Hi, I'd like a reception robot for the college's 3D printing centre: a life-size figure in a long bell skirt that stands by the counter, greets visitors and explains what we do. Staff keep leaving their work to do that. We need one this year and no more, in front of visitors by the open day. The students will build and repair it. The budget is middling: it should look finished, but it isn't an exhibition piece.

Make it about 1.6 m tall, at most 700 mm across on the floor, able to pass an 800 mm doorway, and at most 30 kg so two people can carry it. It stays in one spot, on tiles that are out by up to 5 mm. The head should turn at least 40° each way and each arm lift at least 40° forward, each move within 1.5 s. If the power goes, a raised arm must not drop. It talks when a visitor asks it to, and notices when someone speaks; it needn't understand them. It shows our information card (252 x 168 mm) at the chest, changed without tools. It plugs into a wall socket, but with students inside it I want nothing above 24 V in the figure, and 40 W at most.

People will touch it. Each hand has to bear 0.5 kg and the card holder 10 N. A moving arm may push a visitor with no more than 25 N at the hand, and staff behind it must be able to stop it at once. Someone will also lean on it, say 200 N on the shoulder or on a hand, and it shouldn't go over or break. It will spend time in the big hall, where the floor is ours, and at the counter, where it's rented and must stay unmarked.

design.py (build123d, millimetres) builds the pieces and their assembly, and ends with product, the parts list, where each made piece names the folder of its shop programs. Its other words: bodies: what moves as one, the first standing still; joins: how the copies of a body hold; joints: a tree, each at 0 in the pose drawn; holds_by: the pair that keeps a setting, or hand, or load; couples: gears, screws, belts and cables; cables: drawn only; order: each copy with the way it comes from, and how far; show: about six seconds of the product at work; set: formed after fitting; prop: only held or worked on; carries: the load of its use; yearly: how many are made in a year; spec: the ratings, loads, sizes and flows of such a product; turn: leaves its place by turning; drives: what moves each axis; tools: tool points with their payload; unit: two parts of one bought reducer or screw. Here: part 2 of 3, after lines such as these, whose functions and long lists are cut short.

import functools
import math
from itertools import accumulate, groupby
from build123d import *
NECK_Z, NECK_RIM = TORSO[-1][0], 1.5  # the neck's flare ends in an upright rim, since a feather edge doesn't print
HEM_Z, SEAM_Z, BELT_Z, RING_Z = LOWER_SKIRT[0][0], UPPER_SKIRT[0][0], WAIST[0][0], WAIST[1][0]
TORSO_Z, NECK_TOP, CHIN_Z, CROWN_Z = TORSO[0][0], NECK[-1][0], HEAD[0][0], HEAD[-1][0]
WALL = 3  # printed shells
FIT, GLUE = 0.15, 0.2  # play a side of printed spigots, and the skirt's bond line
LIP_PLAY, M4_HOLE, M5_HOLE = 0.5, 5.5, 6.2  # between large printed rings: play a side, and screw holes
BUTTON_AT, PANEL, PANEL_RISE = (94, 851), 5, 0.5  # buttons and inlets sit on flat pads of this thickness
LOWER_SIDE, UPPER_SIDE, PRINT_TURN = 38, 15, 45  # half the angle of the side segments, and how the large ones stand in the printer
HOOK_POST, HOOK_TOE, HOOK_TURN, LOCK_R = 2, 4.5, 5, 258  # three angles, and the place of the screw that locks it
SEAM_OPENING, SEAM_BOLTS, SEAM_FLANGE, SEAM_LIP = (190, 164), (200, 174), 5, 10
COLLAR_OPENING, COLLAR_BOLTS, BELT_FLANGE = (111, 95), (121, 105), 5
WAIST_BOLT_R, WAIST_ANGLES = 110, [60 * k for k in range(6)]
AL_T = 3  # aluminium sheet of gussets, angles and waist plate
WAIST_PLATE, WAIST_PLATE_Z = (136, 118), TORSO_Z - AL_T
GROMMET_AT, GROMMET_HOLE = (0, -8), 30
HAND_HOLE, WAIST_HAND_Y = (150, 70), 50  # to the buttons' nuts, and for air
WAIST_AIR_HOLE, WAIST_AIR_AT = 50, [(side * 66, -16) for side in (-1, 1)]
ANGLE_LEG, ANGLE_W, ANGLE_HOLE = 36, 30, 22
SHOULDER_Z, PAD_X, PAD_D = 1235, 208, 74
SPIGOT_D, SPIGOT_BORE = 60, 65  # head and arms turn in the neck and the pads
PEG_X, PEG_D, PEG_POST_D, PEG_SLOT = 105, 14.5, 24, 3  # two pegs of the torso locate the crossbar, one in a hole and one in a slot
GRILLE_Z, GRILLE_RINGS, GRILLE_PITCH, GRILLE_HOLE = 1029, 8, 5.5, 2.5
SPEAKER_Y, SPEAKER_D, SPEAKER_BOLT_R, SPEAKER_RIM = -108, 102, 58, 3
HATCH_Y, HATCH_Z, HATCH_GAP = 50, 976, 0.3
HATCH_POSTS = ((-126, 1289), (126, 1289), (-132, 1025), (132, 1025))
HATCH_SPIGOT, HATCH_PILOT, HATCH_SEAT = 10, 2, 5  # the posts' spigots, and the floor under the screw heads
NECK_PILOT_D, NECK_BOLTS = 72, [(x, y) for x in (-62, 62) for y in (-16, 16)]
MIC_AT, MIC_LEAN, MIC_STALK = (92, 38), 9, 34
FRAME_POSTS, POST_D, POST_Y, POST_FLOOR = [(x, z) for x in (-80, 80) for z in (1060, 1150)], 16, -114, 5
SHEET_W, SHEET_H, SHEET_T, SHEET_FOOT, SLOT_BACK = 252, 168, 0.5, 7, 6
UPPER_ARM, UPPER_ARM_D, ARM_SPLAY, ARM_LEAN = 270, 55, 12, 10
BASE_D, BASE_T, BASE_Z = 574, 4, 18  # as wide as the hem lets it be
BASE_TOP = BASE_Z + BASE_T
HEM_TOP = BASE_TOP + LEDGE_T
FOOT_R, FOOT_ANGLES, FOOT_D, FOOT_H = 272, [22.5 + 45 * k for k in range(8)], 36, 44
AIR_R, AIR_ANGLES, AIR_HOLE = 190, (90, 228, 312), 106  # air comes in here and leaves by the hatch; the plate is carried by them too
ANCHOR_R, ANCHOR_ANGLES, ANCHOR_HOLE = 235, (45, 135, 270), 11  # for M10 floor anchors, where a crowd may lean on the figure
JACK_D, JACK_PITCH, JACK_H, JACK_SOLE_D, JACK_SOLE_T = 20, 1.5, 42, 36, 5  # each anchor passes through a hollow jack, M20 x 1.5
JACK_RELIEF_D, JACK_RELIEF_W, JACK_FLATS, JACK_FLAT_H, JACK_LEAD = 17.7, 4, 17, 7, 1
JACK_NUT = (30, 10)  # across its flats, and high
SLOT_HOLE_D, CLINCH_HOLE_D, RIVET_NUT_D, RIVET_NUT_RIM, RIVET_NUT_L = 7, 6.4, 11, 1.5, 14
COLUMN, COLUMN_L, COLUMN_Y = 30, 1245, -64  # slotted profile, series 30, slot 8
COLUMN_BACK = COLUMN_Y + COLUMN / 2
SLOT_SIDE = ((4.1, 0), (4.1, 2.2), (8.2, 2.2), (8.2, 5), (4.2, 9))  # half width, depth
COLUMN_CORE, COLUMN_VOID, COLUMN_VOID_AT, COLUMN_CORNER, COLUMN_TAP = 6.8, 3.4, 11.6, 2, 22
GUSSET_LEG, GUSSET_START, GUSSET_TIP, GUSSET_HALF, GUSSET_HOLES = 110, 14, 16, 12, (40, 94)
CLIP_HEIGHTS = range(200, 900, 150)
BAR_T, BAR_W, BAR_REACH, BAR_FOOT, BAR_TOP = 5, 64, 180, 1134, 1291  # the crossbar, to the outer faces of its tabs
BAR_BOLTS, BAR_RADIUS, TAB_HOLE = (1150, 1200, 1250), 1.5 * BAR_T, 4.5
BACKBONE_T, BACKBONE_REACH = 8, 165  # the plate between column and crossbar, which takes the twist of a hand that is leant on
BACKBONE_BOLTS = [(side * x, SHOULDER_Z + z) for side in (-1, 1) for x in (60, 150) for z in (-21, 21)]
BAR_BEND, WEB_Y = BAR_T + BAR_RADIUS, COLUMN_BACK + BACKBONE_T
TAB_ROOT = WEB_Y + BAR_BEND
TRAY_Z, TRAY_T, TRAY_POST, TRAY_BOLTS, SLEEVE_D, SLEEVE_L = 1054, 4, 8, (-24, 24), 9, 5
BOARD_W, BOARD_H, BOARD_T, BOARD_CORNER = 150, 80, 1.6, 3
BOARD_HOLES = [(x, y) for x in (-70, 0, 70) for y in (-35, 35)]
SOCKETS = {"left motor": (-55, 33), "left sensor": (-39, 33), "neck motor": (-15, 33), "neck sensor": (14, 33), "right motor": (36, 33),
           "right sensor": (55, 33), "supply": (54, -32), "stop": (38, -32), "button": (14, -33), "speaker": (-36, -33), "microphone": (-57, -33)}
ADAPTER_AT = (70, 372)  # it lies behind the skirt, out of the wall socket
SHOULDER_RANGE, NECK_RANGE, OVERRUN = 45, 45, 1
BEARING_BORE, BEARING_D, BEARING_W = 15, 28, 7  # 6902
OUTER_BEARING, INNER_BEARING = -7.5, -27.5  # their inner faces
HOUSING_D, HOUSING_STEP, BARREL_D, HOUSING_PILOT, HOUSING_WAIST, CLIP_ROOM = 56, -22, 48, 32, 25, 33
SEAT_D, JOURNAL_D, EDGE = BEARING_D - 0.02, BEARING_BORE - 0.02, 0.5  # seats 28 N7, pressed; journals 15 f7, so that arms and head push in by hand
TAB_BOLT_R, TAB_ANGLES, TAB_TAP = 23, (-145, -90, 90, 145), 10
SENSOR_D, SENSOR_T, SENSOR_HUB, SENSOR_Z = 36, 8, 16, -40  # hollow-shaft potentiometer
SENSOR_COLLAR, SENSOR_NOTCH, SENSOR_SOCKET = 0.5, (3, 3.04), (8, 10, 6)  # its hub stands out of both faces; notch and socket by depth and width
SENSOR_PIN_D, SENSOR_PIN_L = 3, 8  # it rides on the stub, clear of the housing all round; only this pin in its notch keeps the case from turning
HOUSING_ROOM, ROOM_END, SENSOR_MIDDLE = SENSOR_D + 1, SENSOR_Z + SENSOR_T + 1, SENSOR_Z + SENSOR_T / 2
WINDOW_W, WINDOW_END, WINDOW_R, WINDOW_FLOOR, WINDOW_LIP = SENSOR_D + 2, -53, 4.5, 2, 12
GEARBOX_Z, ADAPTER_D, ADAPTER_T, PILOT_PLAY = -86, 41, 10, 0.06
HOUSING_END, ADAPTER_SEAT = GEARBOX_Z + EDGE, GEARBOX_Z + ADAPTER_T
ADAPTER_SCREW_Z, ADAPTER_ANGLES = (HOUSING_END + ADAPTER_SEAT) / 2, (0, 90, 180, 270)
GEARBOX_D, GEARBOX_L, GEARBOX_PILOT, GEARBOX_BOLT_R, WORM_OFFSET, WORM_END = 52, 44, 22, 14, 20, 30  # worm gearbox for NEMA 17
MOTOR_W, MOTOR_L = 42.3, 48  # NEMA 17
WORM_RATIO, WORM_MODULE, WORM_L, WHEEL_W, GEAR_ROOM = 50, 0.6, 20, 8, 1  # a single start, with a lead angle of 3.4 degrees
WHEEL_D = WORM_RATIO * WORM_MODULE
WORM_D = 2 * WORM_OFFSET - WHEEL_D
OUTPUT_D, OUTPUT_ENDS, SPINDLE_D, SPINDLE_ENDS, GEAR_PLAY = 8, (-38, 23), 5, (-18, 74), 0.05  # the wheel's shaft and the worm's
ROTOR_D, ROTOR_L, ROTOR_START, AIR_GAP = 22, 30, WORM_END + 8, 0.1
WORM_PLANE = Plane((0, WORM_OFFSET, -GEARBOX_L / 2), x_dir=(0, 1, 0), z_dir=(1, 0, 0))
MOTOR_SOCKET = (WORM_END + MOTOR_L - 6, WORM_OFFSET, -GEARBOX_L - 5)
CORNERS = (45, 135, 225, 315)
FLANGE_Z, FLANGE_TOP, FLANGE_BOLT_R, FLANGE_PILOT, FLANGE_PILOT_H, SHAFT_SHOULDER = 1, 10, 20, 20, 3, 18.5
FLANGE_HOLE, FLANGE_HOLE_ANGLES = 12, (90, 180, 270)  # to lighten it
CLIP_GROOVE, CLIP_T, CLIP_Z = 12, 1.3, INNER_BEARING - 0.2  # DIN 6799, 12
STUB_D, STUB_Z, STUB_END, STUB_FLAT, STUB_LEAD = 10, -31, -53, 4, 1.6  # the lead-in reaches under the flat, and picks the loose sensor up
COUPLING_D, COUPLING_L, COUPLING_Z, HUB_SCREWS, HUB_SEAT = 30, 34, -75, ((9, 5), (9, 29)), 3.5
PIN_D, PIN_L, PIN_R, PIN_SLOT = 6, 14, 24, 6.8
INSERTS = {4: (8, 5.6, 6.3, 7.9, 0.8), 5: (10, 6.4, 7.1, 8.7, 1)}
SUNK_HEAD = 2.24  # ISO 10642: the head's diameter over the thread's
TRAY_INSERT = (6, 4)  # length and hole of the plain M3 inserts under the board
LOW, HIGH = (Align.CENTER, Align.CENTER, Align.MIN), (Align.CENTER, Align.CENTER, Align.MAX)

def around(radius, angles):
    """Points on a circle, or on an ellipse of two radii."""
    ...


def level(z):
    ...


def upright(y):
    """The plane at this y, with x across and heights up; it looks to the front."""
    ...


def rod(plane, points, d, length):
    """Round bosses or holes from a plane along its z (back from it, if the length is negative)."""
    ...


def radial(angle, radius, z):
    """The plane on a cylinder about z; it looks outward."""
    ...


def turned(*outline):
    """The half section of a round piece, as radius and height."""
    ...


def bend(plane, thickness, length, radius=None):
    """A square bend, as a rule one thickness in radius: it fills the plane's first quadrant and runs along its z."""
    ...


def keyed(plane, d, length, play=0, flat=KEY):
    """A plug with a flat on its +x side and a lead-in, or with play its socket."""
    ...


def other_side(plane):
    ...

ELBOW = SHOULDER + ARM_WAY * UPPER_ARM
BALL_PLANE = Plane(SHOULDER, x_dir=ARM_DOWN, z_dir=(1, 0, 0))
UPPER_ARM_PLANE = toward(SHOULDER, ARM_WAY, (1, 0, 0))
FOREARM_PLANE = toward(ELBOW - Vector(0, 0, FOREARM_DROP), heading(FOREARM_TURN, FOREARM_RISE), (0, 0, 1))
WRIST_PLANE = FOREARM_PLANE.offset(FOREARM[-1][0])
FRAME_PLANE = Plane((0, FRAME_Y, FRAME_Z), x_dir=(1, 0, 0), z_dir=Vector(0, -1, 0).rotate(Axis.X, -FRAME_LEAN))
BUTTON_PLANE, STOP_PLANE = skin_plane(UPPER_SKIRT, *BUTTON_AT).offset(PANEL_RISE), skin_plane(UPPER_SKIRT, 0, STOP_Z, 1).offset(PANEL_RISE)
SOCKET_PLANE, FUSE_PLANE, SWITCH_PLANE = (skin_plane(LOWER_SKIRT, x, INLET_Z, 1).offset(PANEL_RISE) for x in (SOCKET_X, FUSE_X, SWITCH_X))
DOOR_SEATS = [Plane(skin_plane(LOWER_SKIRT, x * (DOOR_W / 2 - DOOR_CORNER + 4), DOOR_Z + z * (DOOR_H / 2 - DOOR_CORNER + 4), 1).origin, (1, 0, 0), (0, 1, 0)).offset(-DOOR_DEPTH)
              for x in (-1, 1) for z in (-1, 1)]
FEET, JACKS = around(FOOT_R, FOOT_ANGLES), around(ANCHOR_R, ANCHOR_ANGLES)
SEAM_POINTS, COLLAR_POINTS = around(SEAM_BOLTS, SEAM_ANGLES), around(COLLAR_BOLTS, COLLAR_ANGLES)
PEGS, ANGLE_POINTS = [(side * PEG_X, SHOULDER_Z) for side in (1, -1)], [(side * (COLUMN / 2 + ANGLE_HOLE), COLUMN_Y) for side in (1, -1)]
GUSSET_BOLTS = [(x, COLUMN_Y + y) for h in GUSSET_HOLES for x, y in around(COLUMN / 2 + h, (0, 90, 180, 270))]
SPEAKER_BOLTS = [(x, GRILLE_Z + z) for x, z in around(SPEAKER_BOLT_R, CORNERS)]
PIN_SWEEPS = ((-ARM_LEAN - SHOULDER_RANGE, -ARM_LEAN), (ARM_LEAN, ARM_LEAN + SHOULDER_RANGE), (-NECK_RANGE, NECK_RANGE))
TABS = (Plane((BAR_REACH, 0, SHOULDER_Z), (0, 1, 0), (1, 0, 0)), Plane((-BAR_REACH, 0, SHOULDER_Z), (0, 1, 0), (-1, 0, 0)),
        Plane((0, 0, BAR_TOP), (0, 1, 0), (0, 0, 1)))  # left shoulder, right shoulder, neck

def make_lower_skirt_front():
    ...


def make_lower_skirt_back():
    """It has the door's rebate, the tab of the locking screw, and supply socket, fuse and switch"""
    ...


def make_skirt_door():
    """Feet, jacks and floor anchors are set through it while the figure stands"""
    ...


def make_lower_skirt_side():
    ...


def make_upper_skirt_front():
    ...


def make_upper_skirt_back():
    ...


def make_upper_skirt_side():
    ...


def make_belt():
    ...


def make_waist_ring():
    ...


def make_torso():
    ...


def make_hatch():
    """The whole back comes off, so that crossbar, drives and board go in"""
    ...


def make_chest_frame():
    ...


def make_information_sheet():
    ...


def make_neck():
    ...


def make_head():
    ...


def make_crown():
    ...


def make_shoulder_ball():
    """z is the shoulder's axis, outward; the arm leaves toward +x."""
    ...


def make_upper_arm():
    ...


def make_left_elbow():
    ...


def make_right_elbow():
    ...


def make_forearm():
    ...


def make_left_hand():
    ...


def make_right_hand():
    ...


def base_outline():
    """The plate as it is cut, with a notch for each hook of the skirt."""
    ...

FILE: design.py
def handled_edges(face):
    """The base plate's rim, and the air holes by which it is carried."""
    return [face.outer_wire(), *face.inner_wires().sort_by(SortBy.LENGTH)[-len(AIR_ANGLES):]]


def make_base_plate():
    outline = base_outline()
    with BuildPart() as part:
        extrude(outline, amount=BASE_T)
        chamfer([edge for face in part.faces().filter_by(Plane.XY) for wire in handled_edges(face) for edge in wire.edges()], EDGE)
        add(rod(Plane.XY, [(0, LOCK_R)], 5, BASE_T), mode=Mode.SUBTRACT)  # M5
        add(rod(Plane.XY, JACKS, JACK_D, BASE_T), mode=Mode.SUBTRACT)  # M20 x 1.5
    return part.part


def make_anchor_jack():
    """Once the feet are level it is run down to the floor and locked. An anchor clamps the jack alone, so its preload never bends the plate."""
    r, bore, sole, neck, e = JACK_D / 2, ANCHOR_HOLE / 2, JACK_SOLE_D / 2, JACK_RELIEF_D / 2, EDGE
    run_out = JACK_SOLE_T + JACK_RELIEF_W
    section = turned((bore, 0), (sole - e, 0), (sole, e), (sole, JACK_SOLE_T - e), (sole - e, JACK_SOLE_T), (neck, JACK_SOLE_T), (neck, run_out),
                     (r, run_out), (r, JACK_H - JACK_LEAD), (r - JACK_LEAD, JACK_H), (bore, JACK_H))
    with BuildPart() as part:
        revolve(section, Axis.Z)
        with BuildSketch(level(JACK_H)):  # flats for a spanner
            Rectangle(JACK_SOLE_D, JACK_SOLE_D)
            Rectangle(JACK_SOLE_D, JACK_FLATS, mode=Mode.SUBTRACT)
        extrude(amount=-JACK_FLAT_H, mode=Mode.SUBTRACT)
    return part.part


def column_outline():
    """Corners of the profile's section: four slots, four rounded edges."""
    half, r = COLUMN / 2, COLUMN_CORNER
    side = [(half - depth, -w) for w, depth in SLOT_SIDE] + [(half - depth, w) for w, depth in reversed(SLOT_SIDE)]
    side += [(half - r + x, half - r + y) for x, y in around(r, range(0, 91, 30))]
    return [tuple(Vector(*p).rotate(Axis.Z, 90 * k))[:2] for k in range(4) for p in side]


def make_column():
    with BuildPart() as part:
        with BuildSketch():
            Polygon(*column_outline(), align=None)
            Circle(COLUMN_CORE / 2, mode=Mode.SUBTRACT)
            with GridLocations(2 * COLUMN_VOID_AT, 2 * COLUMN_VOID_AT, 2, 2):
                Circle(COLUMN_VOID / 2, mode=Mode.SUBTRACT)
        extrude(amount=COLUMN_L)
        Cylinder(4, COLUMN_TAP, align=LOW, mode=Mode.SUBTRACT)  # M8
    return part.part


def gusset_web():
    t, leg, start = AL_T, GUSSET_LEG, GUSSET_START
    return (start, 2 * t), (leg, 2 * t), (leg, GUSSET_TIP), (GUSSET_TIP, leg), (2 * t, leg), (2 * t, start), (start, start)


def make_gusset():
    """It stands in the corner between the base plate (z = 0) and the column (x = 0)."""
    t, leg, start, half = AL_T, GUSSET_LEG, GUSSET_START, GUSSET_HALF
    bends = [bend(Plane((leg, half, 2 * t), (0, 1, 0), (-1, 0, 0)), t, leg - start), bend(Plane((2 * t, half, start), (0, 1, 0), (0, 0, 1)), t, leg - start)]
    with BuildPart() as part:
        with BuildSketch(upright(half + 2 * t)):
            Polygon(*gusset_web(), align=None)
        extrude(amount=t)
        add(bends)
        with Locations((start, 0, 0)):
            Box(leg - start, 2 * half, t, align=(Align.MIN, Align.CENTER, Align.MIN))
        with Locations((0, 0, start)):
            Box(t, 2 * half, leg - start, align=(Align.MIN, Align.CENTER, Align.MIN))
        add([*rod(Plane.XY, [(h, 0) for h in GUSSET_HOLES], SLOT_HOLE_D, t), *rod(Plane.YZ, [(0, h) for h in GUSSET_HOLES], SLOT_HOLE_D, t)], mode=Mode.SUBTRACT)
    return part.part


def make_waist_angle():
    """It stands on the waist plate (z = 0) at the column's side (x = 0)."""
    t = AL_T
    corner = bend(Plane((2 * t, ANGLE_W / 2, 2 * t), (-1, 0, 0), (0, -1, 0)), t, ANGLE_W)
    with BuildPart() as part:
        with Locations((2 * t, 0, 0)):
            Box(ANGLE_LEG - 2 * t, ANGLE_W, t, align=(Align.MIN, Align.CENTER, Align.MIN))
        with Locations((0, 0, 2 * t)):
            Box(t, ANGLE_W, ANGLE_LEG - 2 * t, align=(Align.MIN, Align.CENTER, Align.MIN))
        add(corner)
        add([*rod(Plane.XY, [(ANGLE_HOLE, 0)], SLOT_HOLE_D, t), *rod(Plane.YZ, [(0, ANGLE_HOLE)], SLOT_HOLE_D, t)], mode=Mode.SUBTRACT)
    return part.part


def waist_plate_outline():
    with BuildSketch() as plate:
        Ellipse(*WAIST_PLATE)
        with Locations((0, COLUMN_Y)):
            RectangleRounded(COLUMN + 2, COLUMN + 2, 2, mode=Mode.SUBTRACT)
        with Locations((0, WAIST_HAND_Y)):
            SlotOverall(*HAND_HOLE, mode=Mode.SUBTRACT)
        for d, points in ((M5_HOLE, around(WAIST_BOLT_R, WAIST_ANGLES)), (GROMMET_HOLE, [GROMMET_AT]), (WAIST_AIR_HOLE, WAIST_AIR_AT)):
            with Locations(*points):
                Circle(d / 2, mode=Mode.SUBTRACT)
    return plate.sketch


def make_waist_plate():
    outline = waist_plate_outline()
    with BuildPart() as part:
        extrude(outline, amount=AL_T)
        add(rod(Plane.XY, ANGLE_POINTS, CLINCH_HOLE_D, AL_T), mode=Mode.SUBTRACT)
    return part.part


def cross(reach, top):
    """Arms to both shoulders and a spine down the column."""
    with BuildSketch() as sketch:
        with Locations((0, SHOULDER_Z)):
            Rectangle(2 * reach, BAR_W)
        with Locations((0, BAR_FOOT)):
            Rectangle(BAR_W, top - BAR_FOOT, align=(Align.CENTER, Align.MIN))
        fillet([v for v in sketch.vertices() if abs(v.X) < BAR_W and v.Y < top - BAR_T], 6)
    return sketch.sketch


def backbone_outline():
    outline = cross(BACKBONE_REACH, SHOULDER_Z + BAR_W / 2)
    with BuildSketch() as plate:
        add(outline)
        with Locations(*[(0, z) for z in BAR_BOLTS]):
            Circle(BACKBONE_T / 2, mode=Mode.SUBTRACT)
        with Locations(PEGS[0]):
            Circle(PEG_D / 2 + GLUE, mode=Mode.SUBTRACT)
        with Locations(PEGS[1]):
            SlotCenterToCenter(PEG_SLOT, PEG_D + 2 * GLUE, mode=Mode.SUBTRACT)
    return plate.sketch


def make_backbone():
    outline = backbone_outline()
    with BuildPart() as part:
        extrude(upright(WEB_Y) * outline, amount=BACKBONE_T, dir=(0, -1, 0))
        add(rod(upright(WEB_Y), BACKBONE_BOLTS, 5, BACKBONE_T), mode=Mode.SUBTRACT)  # M5
    return part.part


def crossbar_web():
    outline = cross(BAR_REACH - BAR_BEND, BAR_TOP - BAR_BEND)
    with BuildSketch() as web:
        add(outline)
        for d, points in ((SLOT_HOLE_D, [(0, z) for z in BAR_BOLTS]), (M5_HOLE, PEGS), (5.5, BACKBONE_BOLTS)):
            with Locations(*points):
                Circle(d / 2, mode=Mode.SUBTRACT)
    return web.sketch


def crossbar_tab(first, last):
    """Pilot hole of a drive unit, and the arc slot that stops its joint."""
    with BuildSketch() as tab:
        Circle(BAR_W / 2)
        split(bisect_by=Plane.YZ)
        Rectangle(-TAB_ROOT, BAR_W, align=(Align.MAX, Align.CENTER))
        Circle(HOUSING_PILOT / 2 + FIT, mode=Mode.SUBTRACT)
        SlotArc(Edge.make_circle(PIN_R, start_angle=first - OVERRUN, end_angle=last + OVERRUN), PIN_SLOT, mode=Mode.SUBTRACT)
    return tab.sketch


def make_crossbar():
    """A cross of sheet on the backbone, with a tab for each drive unit."""
    t, web, tabs = BAR_T, crossbar_web(), [crossbar_tab(*sweep) for sweep in PIN_SWEEPS]
    bends = [bend(Plane(tab.from_local_coords((TAB_ROOT, BAR_W / 2, -BAR_BEND)), tab.z_dir, -tab.y_dir), t, BAR_W, BAR_RADIUS) for tab in TABS]
    with BuildPart() as part:
        extrude(upright(WEB_Y) * web, amount=t, dir=(0, 1, 0))
        add(bends)
        for plane, tab in zip(TABS, tabs):
            extrude(plane * tab, amount=t, dir=-plane.z_dir)
            with Locations(*[plane.location * Pos(p) for p in around(TAB_BOLT_R, TAB_ANGLES)]):
                CounterSinkHole(TAB_HOLE / 2, SUNK_HEAD * 2, t, 90)
    return part.part


def make_tray():
    with BuildPart() as part:
        with BuildSketch():
            RectangleRounded(BOARD_W + 2, BOARD_H + 2, 6)
            with GridLocations(BOARD_W / 2 + 3, 0, 2, 1):
                RectangleRounded(46, 52, 6, mode=Mode.SUBTRACT)
            with Locations(*[(0, y) for y in TRAY_BOLTS]):
                Circle(SLEEVE_D / 2 + 2 * FIT, mode=Mode.SUBTRACT)
        extrude(amount=TRAY_T)
        add(rod(level(TRAY_T), BOARD_HOLES, 8, TRAY_POST))
        add(rod(level(TRAY_T + TRAY_POST), BOARD_HOLES, TRAY_INSERT[1], -TRAY_INSERT[0] - 2), mode=Mode.SUBTRACT)
    return part.part


def make_controller_board():
    with BuildPart() as part:
        with BuildSketch():
            RectangleRounded(BOARD_W, BOARD_H, BOARD_CORNER)
            with Locations(*BOARD_HOLES):
                Circle(1.6, mode=Mode.SUBTRACT)
        extrude(amount=BOARD_T)
    return part.part


# ---------------------------------------------------------------- drive unit
def make_bearing_housing():
    r, barrel, seat, pilot, e = HOUSING_D / 2, BARREL_D / 2, SEAT_D / 2, HOUSING_PILOT / 2, EDGE
    mouth, room, clip, waist = ADAPTER_D / 2, HOUSING_ROOM / 2, CLIP_ROOM / 2, HOUSING_WAIST / 2
    nose, ledge = OUTER_BEARING + BEARING_W, INNER_BEARING + BEARING_W
    section = turned((seat + e, nose), (pilot - e, nose), (pilot, nose - e), (pilot, -BAR_T), (r - e, -BAR_T), (r, -BAR_T - e), (r, HOUSING_STEP + e),
                     (r - e, HOUSING_STEP), (barrel, HOUSING_STEP), (barrel, HOUSING_END + e), (barrel - e, HOUSING_END), (mouth + e, HOUSING_END),
                     (mouth, HOUSING_END + e), (mouth, ADAPTER_SEAT), (room + e, ADAPTER_SEAT), (room, ADAPTER_SEAT + e), (room, ROOM_END),
                     (clip, ROOM_END), (clip, INNER_BEARING), (seat + e, INNER_BEARING), (seat, INNER_BEARING + e), (seat, ledge), (waist, ledge),
                     (waist, OUTER_BEARING), (seat, OUTER_BEARING), (seat, nose - e))
    with BuildPart() as part:
        revolve(section, Axis.Z)
        with BuildSketch(Plane.YZ.offset(WINDOW_FLOOR)):  # window for the sensor, the clip and the coupling's screw
            with Locations((0, (INNER_BEARING + WINDOW_END) / 2)):
                RectangleRounded(WINDOW_W, INNER_BEARING - WINDOW_END, WINDOW_R)
        extrude(amount=r, mode=Mode.SUBTRACT)
        with Locations((WINDOW_LIP, 0, WINDOW_END)):  # its lips are cut back to a land
            Box(r, HOUSING_D, INNER_BEARING - WINDOW_END, align=(Align.MIN, Align.CENTER, Align.MIN), mode=Mode.SUBTRACT)
        add(rod(radial(180, barrel, SENSOR_MIDDLE), [(0, 0)], SENSOR_PIN_D - 0.02, -10), mode=Mode.SUBTRACT)  # reamed, for the sensor's pin
        with Locations(*[radial(a, barrel, ADAPTER_SCREW_Z).location for a in ADAPTER_ANGLES]):
            CounterSinkHole(1.7, SUNK_HEAD * 1.5, 5, 90)
        add(rod(level(-BAR_T), around(TAB_BOLT_R, TAB_ANGLES), 4, -TAB_TAP), mode=Mode.SUBTRACT)  # M4
        add(rod(level(-BAR_T), around(TAB_BOLT_R, TAB_ANGLES), 3.3, -TAB_TAP - 2), mode=Mode.SUBTRACT)
    return part.part


def make_motor_adapter():
    """z = 0 lies on the gearbox, whose case would cover screws from behind: they come through the housing's wall."""
    r, bore, top, e = (ADAPTER_D - PILOT_PLAY) / 2, (GEARBOX_PILOT + PILOT_PLAY) / 2, ADAPTER_T, EDGE
    section = turned((bore + e, 0), (r - e, 0), (r, e), (r, top - e), (r - e, top), (bore, top), (bore, e))
    with BuildPart() as part:
        revolve(section, Axis.Z)
        add([hole for a in ADAPTER_ANGLES for hole in rod(radial(a, r, ADAPTER_SCREW_Z - GEARBOX_Z), [(0, 0)], 3, -12)], mode=Mode.SUBTRACT)  # M3
        with Locations(*[(x, y, top) for x, y in around(GEARBOX_BOLT_R, CORNERS)]):
            CounterSinkHole(1.7, SUNK_HEAD * 1.5, top, 90)
    return part.part


def make_flange_shaft():
    r, journal, stub, pilot, e = SPIGOT_D / 2, JOURNAL_D / 2, STUB_D / 2 - 0.01, FLANGE_PILOT / 2, EDGE
    nose, top, groove = OUTER_BEARING + BEARING_W, FLANGE_TOP + FLANGE_PILOT_H, CLIP_Z - CLIP_T - 0.05
    section = turned((0, top), (pilot - e, top), (pilot, top - e), (pilot, FLANGE_TOP), (r - e, FLANGE_TOP), (r, FLANGE_TOP - e), (r, FLANGE_Z + e),
                     (r - e, FLANGE_Z), (SHAFT_SHOULDER / 2, FLANGE_Z), (SHAFT_SHOULDER / 2, nose), (journal, nose), (journal, CLIP_Z),
                     (CLIP_GROOVE / 2, CLIP_Z), (CLIP_GROOVE / 2, groove), (journal, groove), (journal, STUB_Z + e), (journal - e, STUB_Z),
                     (stub, STUB_Z), (stub, STUB_END + STUB_LEAD), (stub - STUB_LEAD, STUB_END), (0, STUB_END))
    with BuildPart() as part:
        revolve(section, Axis.Z)
        with Locations((STUB_FLAT, 0, STUB_Z - e)):  # the flat that turns sensor and coupling
            Box(r, r, r, align=(Align.MIN, Align.CENTER, Align.MAX), mode=Mode.SUBTRACT)
        with Locations(*[Location((x, y, FLANGE_Z), (180, 0, 0)) for x, y in around(FLANGE_BOLT_R, CORNERS)]):
            CounterSinkHole(2.25, SUNK_HEAD * 2, FLANGE_TOP - FLANGE_Z, 90)
        add(rod(level(FLANGE_Z), [(PIN_R, 0)], PIN_D - 0.02, FLANGE_TOP - FLANGE_Z), mode=Mode.SUBTRACT)
        add(rod(level(FLANGE_Z), around(FLANGE_BOLT_R, FLANGE_HOLE_ANGLES), FLANGE_HOLE, FLANGE_TOP - FLANGE_Z), mode=Mode.SUBTRACT)
    return part.part


# ---------------------------------------------------------------- bought parts
HEX_KEYS = {"cap": {3: 2.5, 4: 3, 5: 4, 8: 6}, "button": {3: 2, 4: 2.5, 5: 3, 6: 4}, "sunk": {3: 2, 4: 2.5}}
CAP_HEADS, BUTTON_HEADS = {3: 5.5, 4: 7, 5: 8.5, 8: 13}, {3: 5.7, 4: 7.6, 5: 9.5, 6: 10.5}


@functools.cache
def make_screw(kind, d, length):
    tip = [(0, -length), (0.4 * d, -length), (d / 2, 0.1 * d - length)]
    if kind == "cap":
        r, top = CAP_HEADS[d] / 2, d
        head = [(d / 2, 0), (r, 0), (r, 0.9 * d), (r - 0.1 * d, top)]
    elif kind == "button":
        r, top = BUTTON_HEADS[d] / 2, 0.55 * d
        head = [(d / 2, 0), (r, 0), (r, 0.2 * top), (0.8 * r, 0.65 * top), (0.5 * r, top)]
    else:
        top, head = 0, [(d / 2, (1 - SUNK_HEAD) * d / 2), (SUNK_HEAD * d / 2, 0)]
    section = turned(*tip, *head, (0, top))
    with BuildPart() as part:
        revolve(section, Axis.Z)
        with BuildSketch(level(top)):
            RegularPolygon(HEX_KEYS[kind][d] / 2, 6, major_radius=False)
        extrude(amount=-0.4 * d, mode=Mode.SUBTRACT)
    return part.part


@functools.cache
def round_part(*outline):
    section = turned(*outline)
    with BuildPart() as part:
        revolve(section, Axis.Z)
    return part.part


def make_insert(d):
    """The knurl, 0.7 larger than the hole, melts into its wall and is left undrawn"""
    length, hole, _, head, head_h = INSERTS[d]
    return round_part((d / 2, 0), (d / 2, -length), (hole / 2, -length), (hole / 2, -head_h), (head / 2, -head_h), (head / 2, 0))


def make_tray_insert():
    length, hole = TRAY_INSERT
    return round_part((1.5, 0), (1.5, -length), (hole / 2, -length), (hole / 2, 0))


@functools.cache
def make_nut(d, flats, height):
    with BuildPart() as part:
        with BuildSketch():
            RegularPolygon(flats / 2, 6, major_radius=False)
            Circle(d / 2, mode=Mode.SUBTRACT)
        extrude(amount=height)
    return part.part


def make_slot_nut():
    """z = 0 is the column's face; the slot runs along y."""
    with BuildPart() as part:
        with BuildSketch(Plane.XZ):
            side = ((3.9, -0.7), (3.9, -2.2), (7.8, -2.2), (7.8, -4.8), (5.6, -7))
            Polygon(*reversed(side), *[(-x, z) for x, z in side], align=None)
        extrude(amount=8, both=True)
        Cylinder(3, 8, align=HIGH, mode=Mode.SUBTRACT)
    return part.part


def make_cable_clip():
    with BuildPart() as part:
        with BuildSketch(Plane.XZ):
            side = ((7, -4.2), (7, -2.2), (4, -2.2), (4, 0), (8, 0), (8, 3))
            Polygon(*side, *[(-x, z) for x, z in reversed(side)], align=None)
            with Locations((0, 9)):
                Circle(8)
                Circle(6, mode=Mode.SUBTRACT)
        extrude(amount=5, both=True)
    return part.part


def make_foot():
    """It is turned and locked from above."""
    with BuildPart() as part:
        add(round_part((0, 0), (FOOT_D / 2, 0), (FOOT_D / 2, 4), (8, 9), (4, 9), (4, FOOT_H), (0, FOOT_H)))
        with BuildSketch(level(FOOT_H)):
            RegularPolygon(2, 6, major_radius=False)
        extrude(amount=-4, mode=Mode.SUBTRACT)
    return part.part


def make_rivet_nut():
    """As set; z = 0 is the plate's underside."""
    r = RIVET_NUT_D / 2
    return round_part((4, -RIVET_NUT_RIM), (r + 2, -RIVET_NUT_RIM), (r + 2, 0), (r, 0), (r, BASE_T), (r + 1.5, BASE_T), (r + 1.5, BASE_T + 1.5), (r, BASE_T + 1.5),
                      (r, RIVET_NUT_L), (4, RIVET_NUT_L))


@functools.cache
def make_lock_nut(d, flats, metal, height):
    with BuildPart() as part:
        add(make_nut(d, flats, metal))
        add(round_part((d / 2, metal), (0.47 * flats, metal), (0.4 * flats, height), (d / 2, height)))
    return part.part


def make_clinch_nut():
    return round_part((2.5, -0.9), (3.2, -0.9), (3.2, 0), (4.35, 0), (4.35, 2), (2.5, 2))


def make_tray_sleeve():
    return round_part((3.3, 0), (SLEEVE_D / 2, 0), (SLEEVE_D / 2, TRAY_T), (7, TRAY_T), (7, SLEEVE_L), (3.3, SLEEVE_L))


def make_grommet():
    r = GROMMET_HOLE / 2
    return round_part((r - 4, -2), (r + 3, -2), (r + 3, 0), (r, 0), (r, AL_T), (r + 3, AL_T), (r + 3, AL_T + 2), (r - 4, AL_T + 2))


def make_inner_ring():
    r, w = BEARING_BORE / 2, BEARING_W
    return round_part((r, 0), (9.6, 0), (9.6, 2), (8.9, 2.7), (8.9, w - 2.7), (9.6, w - 2), (9.6, w), (r, w))


def make_outer_ring():
    """With its shields, and the balls as a ring that runs in the inner raceway"""
    r, w = BEARING_D / 2, BEARING_W
    half = [(8.93, 2.71), (9.7, 1.94), (9.7, 0.3), (12.2, 0.3), (12.2, 0), (r - 0.3, 0), (r, 0.3)]
    return round_part(*half, *[(x, w - z) for x, z in reversed(half)])


def make_e_clip():
    with BuildPart() as part:
        with BuildSketch():
            Circle(11.5)
            Circle(CLIP_GROOVE / 2, mode=Mode.SUBTRACT)
            Rectangle(15, 10.4, align=(Align.MAX, Align.CENTER), mode=Mode.SUBTRACT)
        extrude(amount=CLIP_T)
    return part.part


def make_dowel(d, length, lead):
    r = d / 2
    return round_part((0, 0), (r - lead, 0), (r, lead), (r, length - lead), (r - lead, length), (0, length))


def drum(plane, d, first, last, more=0):
    """A round body between two places on a plane's z, so much larger all round."""
    return rod(plane.offset(first - more), [(0, 0)], d + 2 * more, last - first + 2 * more)[0]


def make_gearmotor():
    """z = 0 is the gearbox's face; the motor lies along x, on the worm."""
    motor = WORM_PLANE.offset(WORM_END)
    with BuildPart() as part:
        Cylinder(GEARBOX_D / 2, GEARBOX_L, align=HIGH)
        Cylinder(GEARBOX_PILOT / 2, 2, align=LOW)
        for start, length, corner in ((0, -GEARBOX_D, 3), (0, 8, 4), (8, MOTOR_L - 18, 6), (MOTOR_L - 10, 10, 4)):  # worm's case, end bells and laminations
            with BuildSketch(motor.offset(start)) as square:
                Rectangle(MOTOR_W, MOTOR_W)
                chamfer(square.vertices(), corner)
            extrude(amount=length)
        with Locations(MOTOR_SOCKET):
            Box(6, 12, 8, align=LOW)
        add([drum(Plane.XY, OUTPUT_D, *OUTPUT_ENDS, GEAR_PLAY), drum(WORM_PLANE, SPINDLE_D, *SPINDLE_ENDS, GEAR_PLAY),
             drum(level(-GEARBOX_L / 2), WHEEL_D + 2 * GEAR_ROOM, -WHEEL_W / 2, WHEEL_W / 2, GEAR_PLAY),
             drum(WORM_PLANE, WORM_D + 2 * GEAR_ROOM, -WORM_L / 2, WORM_L / 2, GEAR_PLAY),
             drum(WORM_PLANE, ROTOR_D, ROTOR_START, ROTOR_START + ROTOR_L, AIR_GAP)], mode=Mode.SUBTRACT)
        add(rod(Plane.XY, around(GEARBOX_BOLT_R, CORNERS), 3, -7), mode=Mode.SUBTRACT)  # M3
    return part.part


def make_gearmotor_rotor():
    """The stepper's rotor, with the worm on its shaft. Worm and wheel are drawn at their pitch circles, without teeth or bearings"""
    with BuildPart() as part:
        add(drum(Plane.XY, SPINDLE_D, *SPINDLE_ENDS))
        Cylinder(WORM_D / 2 - GEAR_PLAY, WORM_L)
        add(drum(Plane.XY, ROTOR_D, ROTOR_START, ROTOR_START + ROTOR_L))
    return part.part


def make_gearmotor_shaft():
    with BuildPart() as part:
        add(drum(Plane.XY, OUTPUT_D, *OUTPUT_ENDS))
        with Locations((0, 0, -GEARBOX_L / 2)):  # worm wheel
            Cylinder(WHEEL_D / 2, WHEEL_W)
        with Locations((3, 0, 8)):
            Box(4, 8, 15, align=(Align.MIN, Align.CENTER, Align.MIN), mode=Mode.SUBTRACT)
    return part.part


def make_coupling():
    """Its two hubs, with friction discs and spider between them, are drawn as one"""
    bores = [keyed(level(0), 8, 12.5, 0.005, 1), keyed(level(COUPLING_L), STUB_D, -12.5, 0.005, STUB_D / 2 - STUB_FLAT)]
    with BuildPart() as part:
        Cylinder(COUPLING_D / 2, COUPLING_L, align=LOW)
        add(bores, mode=Mode.SUBTRACT)
        for y, z in HUB_SCREWS:  # each hub's slit and clamping screw
            with Locations((0, 3, z)):
                Box(1, COUPLING_D, 10, align=(Align.CENTER, Align.MIN, Align.CENTER), mode=Mode.SUBTRACT)
            for x, d in ((HUB_SEAT, 5.8), (0, 3.3), (-COUPLING_D / 2, 3)):
                add(rod(Plane.YZ.offset(x), [(y, z)], d, COUPLING_D), mode=Mode.SUBTRACT)
        with BuildSketch(level(COUPLING_L / 2)):
            Circle(COUPLING_D / 2)
            Circle(COUPLING_D / 2 - 1.5, mode=Mode.SUBTRACT)
        extrude(amount=2, both=True, mode=Mode.SUBTRACT)
    return part.part


def make_angle_sensor():
    """Its notch lies toward -x, and the keyed socket for its lead toward +x."""
    r, hub, (depth, width, height) = SENSOR_D / 2, SENSOR_HUB / 2 + 0.05, SENSOR_SOCKET
    case, outward = round_part((hub, 0), (r, 0), (r, SENSOR_T - EDGE), (r - EDGE, SENSOR_T), (hub, SENSOR_T)), (Align.MAX, Align.CENTER, Align.CENTER)
    with BuildPart() as part:
        add(case)
        with Locations((-r, 0, 0)):
            Box(*SENSOR_NOTCH, SENSOR_T, align=(Align.MIN, Align.CENTER, Align.MIN), mode=Mode.SUBTRACT)
        with Locations((r + depth, 0, SENSOR_T / 2)):
            Box(depth + 2, width, height, align=outward)
            Box(depth - 2, width - 2, height - 2, align=outward, mode=Mode.SUBTRACT)
            Box(depth - 2, width / 2, height, align=(Align.MAX, Align.CENTER, Align.MIN), mode=Mode.SUBTRACT)
    return part.part


def make_sensor_hub():
    face, length = level(-SENSOR_COLLAR), SENSOR_T + 2 * SENSOR_COLLAR
    bore = keyed(face, STUB_D, length, 0.005, STUB_D / 2 - STUB_FLAT)
    with BuildPart() as part:
        add(rod(face, [(0, 0)], SENSOR_HUB, length))
        add(bore, mode=Mode.SUBTRACT)
    return part.part

def make_loudspeaker():
    """z = 0 lies on its seat, and the magnet stands up."""
    r = SPEAKER_D / 2
    basket = turned((0, 7), (10, 9), (r - 8, 1), (r - 5, 0), (r, 0), (r, SPEAKER_RIM), (r - 6, SPEAKER_RIM), (20, 16), (24, 16), (24, 26), (0, 26))
    with BuildPart() as part:
        revolve(basket, Axis.Z)
        add(rod(Plane.XY, around(SPEAKER_BOLT_R, CORNERS), 16, SPEAKER_RIM))
        add(rod(Plane.XY, around(SPEAKER_BOLT_R, CORNERS), 5, SPEAKER_RIM), mode=Mode.SUBTRACT)
    return part.part


def make_microphone():
    stalk = Plane((0, 0, 6), z_dir=Vector(0, 0, 1).rotate(Axis.Y, MIC_LEAN))
    with BuildPart() as foam:
        Cylinder(12, 31, align=LOW)
        fillet(foam.faces().sort_by(Axis.Z)[-1].edges(), 11)
        fillet(foam.faces().sort_by(Axis.Z)[0].edges(), 6)
    with BuildPart() as part:
        Cylinder(4, 10, align=HIGH)
        Cylinder(6, 8, align=LOW)
        add(rod(stalk, [(0, 0)], 7, MIC_STALK + 3))
        add(rod(stalk.offset(MIC_STALK - 4), [(0, 0)], 11, 5))  # collar
        add(stalk.offset(MIC_STALK) * foam.part)
    return part.part


def make_talk_button():
    return round_part((0, -36), (9, -36), (9, -14), (11, -14), (11, 0), (15, 0), (15, 4), (13.5, 6), (11.5, 6), (11.5, 4), (10.5, 4), (10.5, 8), (9, 9), (0, 9.5))


def make_stop_button():
    return round_part((0, -42), (10, -42), (10, -16), (11, -16), (11, 0), (15, 0), (15, 9), (9, 9), (9, 16), (20, 16), (20, 23), (15, 28), (0, 30))


def make_power_switch():
    return round_part((0, -28), (7, -28), (7, -14), (8, -14), (8, 0), (9.5, 0), (9, 2), (6.5, 2), (6.5, 3.5), (0, 3.5))


def make_fuse_holder():
    return round_part((0, -32), (5, -32), (5, -12), (6, -12), (6, 0), (7.5, 0), (7.5, 3), (6, 3), (6, 10), (0, 10))


def make_supply_socket():
    return round_part((0, -16), (3.4, -16), (3.4, -10), (4, -10), (4, 0), (5.5, 0), (5.5, 2), (2.75, 2), (2.75, -8), (0, -8))


def make_supply_plug():
    return round_part((0, -7.5), (2.75, -7.5), (2.75, 2), (5, 2), (5, 20), (3, 32), (0, 32))


def make_mains_adapter():
    with BuildPart() as part:
        Box(88, 50, 32, align=LOW)
        fillet(part.edges(), 4)
        with Locations((-22, -6.35, 32), (-22, 6.35, 32)):
            Box(6.3, 1.5, 16, align=LOW)
    return part.part


# ---------------------------------------------------------------- places
UP, DOWN, BACK, FRONT = [0, 0, 1], [0, 0, -1], [0, 1, 0], [0, -1, 0]


def on(plane, points, lift=0):
    return [plane.location * Pos(x, y, lift) for x, y in points]


def from_below(z, points):
    return [Pos(x, y, z) * Rot(180, 0, 0) for x, y in points]


def from_behind(y, points):
    return [Pos(x, y, z) * Rot(-90, 0, 0) for x, z in points]


def column_side(angle, z):
    return Pos(0, COLUMN_Y, z) * Rot(0, 0, angle) * Pos(COLUMN / 2, 0, 0)


def in_slot(angle, z, lift=0):
    return column_side(angle, z) * Plane.YZ.location * Pos(0, 0, lift)


def behind_panel(plane):
    return plane.location * Pos(0, 0, -PANEL) * Rot(180, 0, 0)


UNITS = [tab.location for tab in TABS]
SHAFTS = [unit * Rot(0, 0, angle) for unit, angle in zip(UNITS, (-ARM_LEAN, ARM_LEAN, 0))]
WORMS = [Plane(unit * Pos(0, 0, GEARBOX_Z) * WORM_PLANE.location) for unit in UNITS]
BEARINGS = [unit * Pos(0, 0, z) for unit in UNITS for z in (OUTER_BEARING, INNER_BEARING)]
GUSSET_SLOTS = [(angle, BASE_TOP + h) for angle in (0, 90, 180, 270) for h in GUSSET_HOLES]
ANGLE_SLOTS = [(angle, TORSO_Z + ANGLE_HOLE) for angle in (0, 180)]
TRAY_SLOTS, BAR_SLOTS = [(90, TRAY_Z + z) for z in TRAY_BOLTS], [(90, z) for z in BAR_BOLTS]
TRAY_PLANE = Plane((0, COLUMN_BACK, TRAY_Z), x_dir=(-1, 0, 0), z_dir=BACK)
BOARD_PLANE = TRAY_PLANE.offset(TRAY_T + TRAY_POST)
WAIST_POINTS = around(WAIST_BOLT_R, WAIST_ANGLES)
FLANGE_POINTS = [shaft * Pos(x, y, 0) for shaft in SHAFTS for x, y in around(FLANGE_BOLT_R, CORNERS)]

if __name__ == "__main__":
    lower_side, upper_side, unturned = make_lower_skirt_side(), make_upper_skirt_side(), Rot(0, 0, -PRINT_TURN)
    foot, gusset, angle, slot_nut, clip, hub = make_foot(), make_gusset(), make_waist_angle(), make_slot_nut(), make_cable_clip(), make_sensor_hub()
    housing, adapter, shaft, gearmotor, motor_shaft = make_bearing_housing(), make_motor_adapter(), make_flange_shaft(), make_gearmotor(), make_gearmotor_shaft()
    ball, upper_arm, forearm, coupling, e_clip = make_shoulder_ball(), make_upper_arm(), make_forearm(), make_coupling(), make_e_clip()
    slot_screw, halves = make_screw("button", 6, 10), [Rot(0, 0, 0), Rot(0, 0, 180)]
    assembly = Compound(children=[
        Pos(0, 0, BASE_Z) * make_base_plate(),  # Base plate-1
        *[p * make_rivet_nut() for p in on(level(BASE_Z), FEET)],  # Rivet nut
        *[p * foot for p in on(Plane.XY, FEET)],  # Levelling foot
        *[p * make_nut(8, 13, 4) for p in on(level(BASE_Z + RIVET_NUT_L), FEET)],  # Foot nut
        *[p * make_anchor_jack() for p in on(Plane.XY, JACKS)],  # Anchor jack
        *[p * make_nut(JACK_D, *JACK_NUT) for p in on(level(BASE_TOP), JACKS)],  # Jack nut
        Pos(0, COLUMN_Y, BASE_TOP) * make_column(),  # Column-1
        from_below(BASE_Z, [(0, COLUMN_Y)])[0] * make_screw("cap", 8, 20),  # Column screw-1
        *[column_side(a, BASE_TOP) * gusset for a in (0, 90, 180, 270)],  # Gusset
        *[in_slot(*p) * slot_nut for p in GUSSET_SLOTS + ANGLE_SLOTS + TRAY_SLOTS + BAR_SLOTS],  # Slot nut
        *[in_slot(*p, AL_T) * slot_screw for p in GUSSET_SLOTS + ANGLE_SLOTS],  # Slot screw
        *[p * make_screw("button", 6, 16) for p in on(level(BASE_TOP + AL_T), GUSSET_BOLTS)],  # Gusset screw
        *[p * make_lock_nut(6, 10, 5.2, 7) for p in from_below(BASE_Z, GUSSET_BOLTS)],  # Gusset nut
        *[in_slot(90, z) * clip for z in CLIP_HEIGHTS],  # Cable clip
        unturned * make_lower_skirt_front(),  # Lower skirt front-1
        unturned * make_lower_skirt_back(),  # Lower skirt back-1
        *[p * unturned * lower_side for p in halves],  # Lower skirt side
        Pos(0, LOCK_R, HEM_TOP) * make_screw("button", 5, 10),  # Hem screw-1
        Pos() * make_skirt_door(),  # Skirt door-1
        *[seat.location * make_insert(4) for seat in DOOR_SEATS],  # Door insert
        *[seat.offset(WALL).location * make_screw("button", 4, 10) for seat in DOOR_SEATS],  # Door screw
        unturned * make_upper_skirt_front(),  # Upper skirt front-1
        unturned * make_upper_skirt_back(),  # Upper skirt back-1
        *[p * upper_side for p in halves],  # Upper skirt side
        *[p * make_insert(4) for p in from_below(SEAM_Z, SEAM_POINTS)],  # Seam insert
        *[p * make_screw("button", 4, 12) for p in from_below(SEAM_Z - SEAM_FLANGE, SEAM_POINTS)],  # Seam screw
        *[p * make_insert(5) for p in on(level(BELT_Z), COLLAR_POINTS)],  # Collar insert
        BUTTON_PLANE.location * make_talk_button(),  # Talk button-1
        STOP_PLANE.location * make_stop_button(),  # Emergency stop button-1
        *[behind_panel(plane) * make_nut(22, 27, 4) for plane in (BUTTON_PLANE, STOP_PLANE)],  # Button nut
        SOCKET_PLANE.location * make_supply_socket(),  # Supply socket-1
        behind_panel(SOCKET_PLANE) * make_nut(8, 11, 3),  # Socket nut-1
        FUSE_PLANE.location * make_fuse_holder(),  # Fuse holder-1
        behind_panel(FUSE_PLANE) * make_nut(12, 15, 3),  # Fuse nut-1
        SWITCH_PLANE.location * make_power_switch(),  # Power switch-1
        behind_panel(SWITCH_PLANE) * make_nut(16, 19, 3),  # Switch nut-1
        SOCKET_PLANE.location * make_supply_plug(),  # Supply plug-1
        Pos(*ADAPTER_AT) * make_mains_adapter(),  # Mains adapter-1
        Pos() * make_belt(),  # Belt-1
        *[p * make_screw("cap", 5, 14) for p in on(level(BELT_Z + BELT_FLANGE), COLLAR_POINTS)],  # Belt screw
        *[p * make_insert(5) for p in on(level(RING_Z), WAIST_POINTS)],  # Belt insert
        Pos() * make_waist_ring(),  # Waist ring-1
        *[column_side(a, TORSO_Z) * angle for a in (0, 180)],  # Waist angle
        *[p * make_clinch_nut() for p in from_below(WAIST_PLATE_Z, ANGLE_POINTS)],  # Clinch nut
        Pos(0, 0, WAIST_PLATE_Z) * make_waist_plate(),  # Waist plate-1
        Pos(*GROMMET_AT, WAIST_PLATE_Z) * make_grommet(),  # Grommet-1
        *[p * make_screw("button", 5, 10) for p in on(level(TORSO_Z + AL_T), ANGLE_POINTS)],  # Angle screw
        *[p * make_screw("cap", 5, 30) for p in on(level(TORSO_Z), WAIST_POINTS)],  # Waist screw
        Pos() * make_torso(),  # Torso-1
        *[p * make_insert(5) for p in from_behind(WEB_Y, PEGS)],  # Peg insert
        *[p * make_screw("button", 5, 14) for p in from_behind(WEB_Y + BAR_T, PEGS)],  # Peg screw
        from_behind(SPEAKER_Y, [(0, GRILLE_Z)])[0] * make_loudspeaker(),  # Loudspeaker-1
        *[p * make_insert(4) for p in from_behind(SPEAKER_Y, SPEAKER_BOLTS)],  # Speaker insert
        *[p * make_screw("button", 4, 10) for p in from_behind(SPEAKER_Y + SPEAKER_RIM, SPEAKER_BOLTS)],  # Speaker screw
        Pos() * make_chest_frame(),  # Chest frame-1
        *[p * make_insert(4) for p in from_behind(POST_Y, FRAME_POSTS)],  # Frame insert
        *[p * make_screw("button", 4, 12) for p in from_behind(POST_Y + POST_FLOOR, FRAME_POSTS)],  # Frame screw
        FRAME_PLANE.location * Pos(0, SHEET_FOOT, -SLOT_BACK) * make_information_sheet(),  # Information sheet-1
        Pos() * make_neck(),  # Neck-1
        *[p * make_insert(4) for p in from_below(NECK_Z, NECK_BOLTS)],  # Neck insert
        *[p * make_screw("button", 4, 10) for p in from_below(NECK_Z - WALL, NECK_BOLTS)],  # Neck screw
        Pos(*MIC_AT, NECK_Z) * make_microphone(),  # Microphone-1
        from_below(NECK_Z - WALL, [MIC_AT])[0] * make_nut(8, 11, 3),  # Microphone nut-1
        Pos() * make_hatch(),  # Hatch-1
        *[p * make_insert(4) for p in from_behind(HATCH_Y - HATCH_PILOT, HATCH_POSTS)],  # Hatch insert
        *[p * make_screw("button", 4, 12) for p in from_behind(HATCH_Y - HATCH_PILOT + HATCH_SEAT, HATCH_POSTS)],  # Hatch screw
        Pos() * make_backbone(),  # Backbone-1
        Pos() * make_crossbar(),  # Crossbar-1
        *[p * make_screw("button", 5, 12) for p in from_behind(WEB_Y + BAR_T, BACKBONE_BOLTS)],  # Backbone screw
        *[in_slot(*p, BACKBONE_T + BAR_T) * make_screw("button", 6, 20) for p in BAR_SLOTS],  # Crossbar screw
        *[u * housing for u in UNITS],  # Bearing housing
        *[u * Pos(x, y, 0) * make_screw("sunk", 4, 12) for u in UNITS for x, y in around(TAB_BOLT_R, TAB_ANGLES)],  # Housing screw
        *[p * make_outer_ring() for p in BEARINGS],  # Bearing outer ring
        *[p * make_inner_ring() for p in BEARINGS],  # Bearing inner ring
        *[u * Pos(0, 0, GEARBOX_Z) * adapter for u in UNITS],  # Motor adapter
        *[u * radial(a, BARREL_D / 2, ADAPTER_SCREW_Z).location * make_screw("sunk", 3, 10) for u in UNITS for a in ADAPTER_ANGLES],  # Adapter screw
        *[u * Pos(0, 0, GEARBOX_Z) * gearmotor for u in UNITS],  # Gearmotor
        *[s * Pos(0, 0, GEARBOX_Z) * motor_shaft for s in SHAFTS],  # Gearmotor shaft
        *[worm.location * make_gearmotor_rotor() for worm in WORMS],  # Gearmotor rotor
        *[u * Pos(x, y, ADAPTER_SEAT) * make_screw("sunk", 3, 16) for u in UNITS for x, y in around(GEARBOX_BOLT_R, CORNERS)],  # Gearbox screw
        *[s * Pos(0, 0, COUPLING_Z) * coupling for s in SHAFTS],  # Coupling
        *[s * Pos(0, 0, COUPLING_Z) * p * make_screw("cap", 3, 10) for s in SHAFTS for p in on(Plane.YZ, HUB_SCREWS, HUB_SEAT)],  # Coupling screw
        *[u * Pos(0, 0, SENSOR_Z) * make_angle_sensor() for u in UNITS],  # Angle sensor
        *[s * Pos(0, 0, SENSOR_Z) * hub for s in SHAFTS],  # Sensor hub
        *[u * radial(180, BARREL_D / 2 - SENSOR_PIN_L, SENSOR_MIDDLE).location * make_dowel(SENSOR_PIN_D, SENSOR_PIN_L, 0.3) for u in UNITS],  # Sensor pin
        *[s * shaft for s in SHAFTS],  # Flange shaft
        *[s * Pos(PIN_R, 0, FLANGE_TOP - PIN_L) * make_dowel(PIN_D, PIN_L, EDGE) for s in SHAFTS],  # Stop pin
        *[u * Pos(0, 0, CLIP_Z - CLIP_T) * e_clip for u in UNITS],  # E-clip
        *[p * Pos(0, 0, FLANGE_TOP) * Rot(180, 0, 0) * make_insert(4) for p in FLANGE_POINTS],  # Flange insert
        *[p * Pos(0, 0, FLANGE_Z) * Rot(180, 0, 0) * make_screw("sunk", 4, 16) for p in FLANGE_POINTS],  # Flange screw
        *[p.location * ball for p in (BALL_PLANE, other_side(BALL_PLANE))],  # Shoulder ball
        *[p.location * upper_arm for p in (UPPER_ARM_PLANE, other_side(UPPER_ARM_PLANE))],  # Upper arm
        Pos(ELBOW) * make_left_elbow(),  # Left elbow-1
        Pos(-ELBOW.X, ELBOW.Y, ELBOW.Z) * make_right_elbow(),  # Right elbow-1
        *[p.location * forearm for p in (FOREARM_PLANE, other_side(FOREARM_PLANE))],  # Forearm
        WRIST_PLANE.location * make_left_hand(),  # Left hand-1
        other_side(WRIST_PLANE).location * make_right_hand(),  # Right hand-1
        Pos() * make_head(),  # Head-1
        Pos(0, 0, CROWN_Z) * make_crown(),  # Crown-1
        TRAY_PLANE.location * make_tray(),  # Tray-1
        *[in_slot(*p) * make_tray_sleeve() for p in TRAY_SLOTS],  # Tray sleeve
        *[in_slot(*p, SLEEVE_L) * make_screw("button", 6, 12) for p in TRAY_SLOTS],  # Tray screw
        *[p * make_tray_insert() for p in on(BOARD_PLANE, BOARD_HOLES)],  # Tray insert
        BOARD_PLANE.location * make_controller_board(),  # Controller board-1
        *[p * make_screw("cap", 3, 6) for p in on(BOARD_PLANE, BOARD_HOLES, BOARD_T)],  # Board screw
    ])


# ---------------------------------------------------------------- product
def copies(name, first, last=None):
    return [f"{name}-{k}" for k in range(first, (last or first) + 1)]


def four(name, k):
    """The four screws or inserts of drive unit k."""
    return copies(name, 4 * k - 3, 4 * k)


def put(names, way, travel=30):
    return {"put": names if isinstance(names, list) else [names], "from": [round(v, 5) for v in way], "travel": travel}


def led(names, *moves):
    return {"put": names if isinstance(names, list) else [names], "path": [[round(v, 3) for v in move] for move in moves]}


def group(name, first, *steps):
    return {"group": name, "steps": [{"put": [first]}, *steps]}


def made(name, material, finish, **more):
    return {name: {"folder": name.lower().replace(" ", "_"), "material": material, "finish": finish, **more}}


def standard(name, *pieces):
    return {piece: {"bought": name} for piece in pieces}


def thread(male, d, pitch, z0, z1, x=0, y=0):
    return {"male": male, "d": d, "pitch": pitch, "from": [x, y, z0], "to": [x, y, z1]}


def bought(name, material, finish, grams, *threads):
    return {"bought": name, "material": material, "finish": finish, "grams": grams, **({"threads": list(threads)} if threads else {})}


def heat_set(d, pitch, grams, *pieces):
    length, hole, knurl, head, _ = INSERTS[d]
    name = f"headed heat-set insert M{d} x {length}, knurled {knurl} for a hole of {hole}, head {head}"
    return {piece: bought(name, "brass", "brass", grams, thread(False, d, pitch, 0, -length)) for piece in pieces}


def upper_segment(x, y):
    """The segment of the upper skirt that lies over this point."""
    at_side = abs(y) < abs(x) * math.tan(math.radians(UPPER_SIDE))
    return f"Upper skirt side-{1 + (x < 0)}" if at_side else f"Upper skirt {'back' if y > 0 else 'front'}-1"


def turning(k):
    """What turns with the shaft of drive unit k."""
    return [*(f"{name}-{k}" for name in ("Flange shaft", "Stop pin", "E-clip", "Sensor hub", "Coupling", "Gearmotor shaft")),
            *copies("Bearing inner ring", 2 * k - 1, 2 * k), *copies("Coupling screw", 2 * k - 1, 2 * k), *four("Flange insert", k), *four("Flange screw", k)]


def arm(k):
    side = ("Left", "Right")[k - 1]
    return [f"Shoulder ball-{k}", f"Upper arm-{k}", f"{side} elbow-1", f"Forearm-{k}", f"{side} hand-1"]


def unit_steps(k):
    out = TABS[k - 1].z_dir
    rings = lambda n: [f"Bearing outer ring-{n}", f"Bearing inner ring-{n}"]
    motor = {"group": f"motor {k}", "steps": [{"put": [f"Gearmotor-{k}", f"Gearmotor shaft-{k}", f"Gearmotor rotor-{k}"]}, put(f"Motor adapter-{k}", out),
                                              put(four("Gearbox screw", k), out), put(f"Coupling-{k}", out),
                                              put(f"Coupling screw-{2 * k - 1}", Plane(SHAFTS[k - 1]).x_dir)]}
    return group(f"drive {k}", f"Bearing housing-{k}", put(rings(2 * k - 1), out), put(rings(2 * k), -out, 80),
                 put(f"Sensor pin-{k}", FRONT), motor, put(f"@motor {k}", -out, 60),
                 *[put(screw, TABS[k - 1].x_dir * x + TABS[k - 1].y_dir * y) for screw, (x, y) in zip(four("Adapter screw", k), around(1, ADAPTER_ANGLES))],
                 put([f"Angle sensor-{k}", f"Sensor hub-{k}"], BACK, 50))


def flange_steps(k):
    out = TABS[k - 1].z_dir
    return [put(four("Flange insert", k), -out), group(f"shaft {k}", f"Flange shaft-{k}", put(f"Stop pin-{k}", -out)),
            put(f"@shaft {k}", -out), put(four("Flange screw", k), -out)]


def locking_steps(k):
    return [put(f"E-clip-{k}", BACK, 140), put(f"Coupling screw-{2 * k}", Plane(SHAFTS[k - 1]).x_dir, 140)]


def arm_steps(k):
    ball, upper, elbow, fore, hand = arm(k)
    down, forward = (p.z_dir if k == 1 else other_side(p).z_dir for p in (UPPER_ARM_PLANE, FOREARM_PLANE))
    return [group(f"arm {k}", ball, put(upper, down), put(elbow, down), put(fore, forward, 50), put(hand, forward), *flange_steps(k)),
            put(f"@arm {k}", TABS[k - 1].z_dir, 260), *locking_steps(k)]


def panel_steps(part, nut, plane):
    return [put(part, plane.z_dir, 50), put(nut, -plane.z_dir, 45)]


def lead(d, colour, *corners):
    """A cable along straight legs, with its corners rounded as widely as the legs allow."""
    points = [Vector(p) for p in corners]
    legs = [b - a for a, b in zip(points, points[1:])]
    room = [leg.length * (0.9 if k in (0, len(legs) - 1) else 0.47) for k, leg in enumerate(legs)]
    bends = [(p + legs[k + side].normalized() * min(room[k:k + 2]) * (2 * side - 1), legs[k + side]) for k, p in enumerate(points[1:-1]) for side in (0, 1)]
    through = [(points[0], legs[0]), *bends, (points[-1], legs[-1])]
    return {"d": d, "finish": f"{colour} rubber", "through": [["frame", [round(v, 2) for v in p], [round(v, 3) for v in way.normalized()]] for p, way in through]}


def to_socket(name, shift=0):
    """The last stretch of a cable, straight into its plug on the board."""
    x, y = SOCKETS[name]
    return [BOARD_PLANE.from_local_coords((x + shift, y, BOARD_T + lift)) for lift in (40, 0)]


def from_end(plane, x, y, z, way):
    return [plane.from_local_coords((x, y, z)), plane.from_local_coords(Vector(x, y, z) + Vector(way))]


def motor_lead(k, name, *way):
    x, y, z = MOTOR_SOCKET
    return lead(3.5, "grey", *from_end(TABS[k], x, y, GEARBOX_Z + z, (0, 0, -20)), *way, *to_socket(name))


def sensor_lead(k, name, *way):
    return lead(3, "black", *from_end(TABS[k], SENSOR_D / 2 + 2, 0, SENSOR_MIDDLE, (12, 0, 0)), TABS[k].from_local_coords((48, 0, SENSOR_MIDDLE)), *way, *to_socket(name))


def supply_lead(colour, plane, x, depth, side):
    """From the inlet along the column's clips and through the grommet."""
    clips = [(2 * side, COLUMN_BACK + 9, z) for z in (CLIP_HEIGHTS[0] - 60, CLIP_HEIGHTS[-1] + 60)]
    grommet = [(4 * side - 2, GROMMET_AT[1], z) for z in (TORSO_Z - 50, TORSO_Z + 26 + 3 * side)]
    return lead(2.2, colour, *from_end(plane, x, 0, -depth, (0, 0, -80)), (2 * side, 60, 115), *clips, *grommet, (-30, 30, 1000 + 3 * side), *to_socket("supply", -2 * side))


WHITE, RED, PEACH, YELLOW = "#f0eeea plastic", "#c8283c plastic", "#e2966a plastic", "#f2bd32 plastic"
PALM = WRIST_PLANE.from_local_coords((21, -4, 60))
GEARMOTOR = "NEMA 17 stepper motor 24 V 1.68 A 0.45 N m with self-locking worm gearbox 50:1, 6 N m"
AXES = "left shoulder", "right shoulder", "neck"
SENSOR = "hollow-shaft potentiometer 10k, 36 x 8, bore 10 with flat, notch for a 3 pin, 3-pole socket"

product = {
    "name": "Reception service robot with arms",
    "yearly": 1,  # a college's printing centre builds it as a single piece
    "pieces": {
        # The torso is larger than the filament printer's room, so all shells are printed in nylon powder and dyed
        **made("Head", "PA12", PEACH), **made("Crown", "PA12", PEACH), **made("Neck", "PA12", PEACH),
        **made("Torso", "PA12", RED), **made("Hatch", "PA12", RED), **made("Chest frame", "PA12", RED),
        **made("Belt", "PA12", YELLOW),
        **{k: v for name in ("Waist ring", "Shoulder ball", "Upper arm", "Left elbow", "Right elbow", "Forearm", "Left hand", "Right hand", "Skirt door",
                             "Lower skirt front", "Lower skirt back", "Lower skirt side", "Upper skirt front", "Upper skirt back", "Upper skirt side")
           for k, v in made(name, "PA12", WHITE).items()},
        **made("Base plate", "mild steel S235", "dark grey paint", threads=[thread(False, JACK_D, JACK_PITCH, 0, BASE_T, *p) for p in JACKS]),
        **made("Anchor jack", "aluminium 6061-T6", "aluminium", threads=[thread(True, JACK_D, JACK_PITCH, JACK_H, JACK_SOLE_T + JACK_RELIEF_W)]),
        **made("Backbone", "aluminium 5052-H32", "aluminium"),
        **made("Column", "aluminium 6063-T6", "aluminium"), **made("Gusset", "aluminium 5052-H32", "aluminium"),
        **made("Waist angle", "aluminium 5052-H32", "aluminium"), **made("Waist plate", "aluminium 5052-H32", "aluminium"),
        **made("Crossbar", "aluminium 5052-H32", "aluminium"), **made("Bearing housing", "aluminium 6061-T6", "aluminium"),
        **made("Motor adapter", "aluminium 6061-T6", "aluminium"), **made("Flange shaft", "steel C45", "blackened steel"),
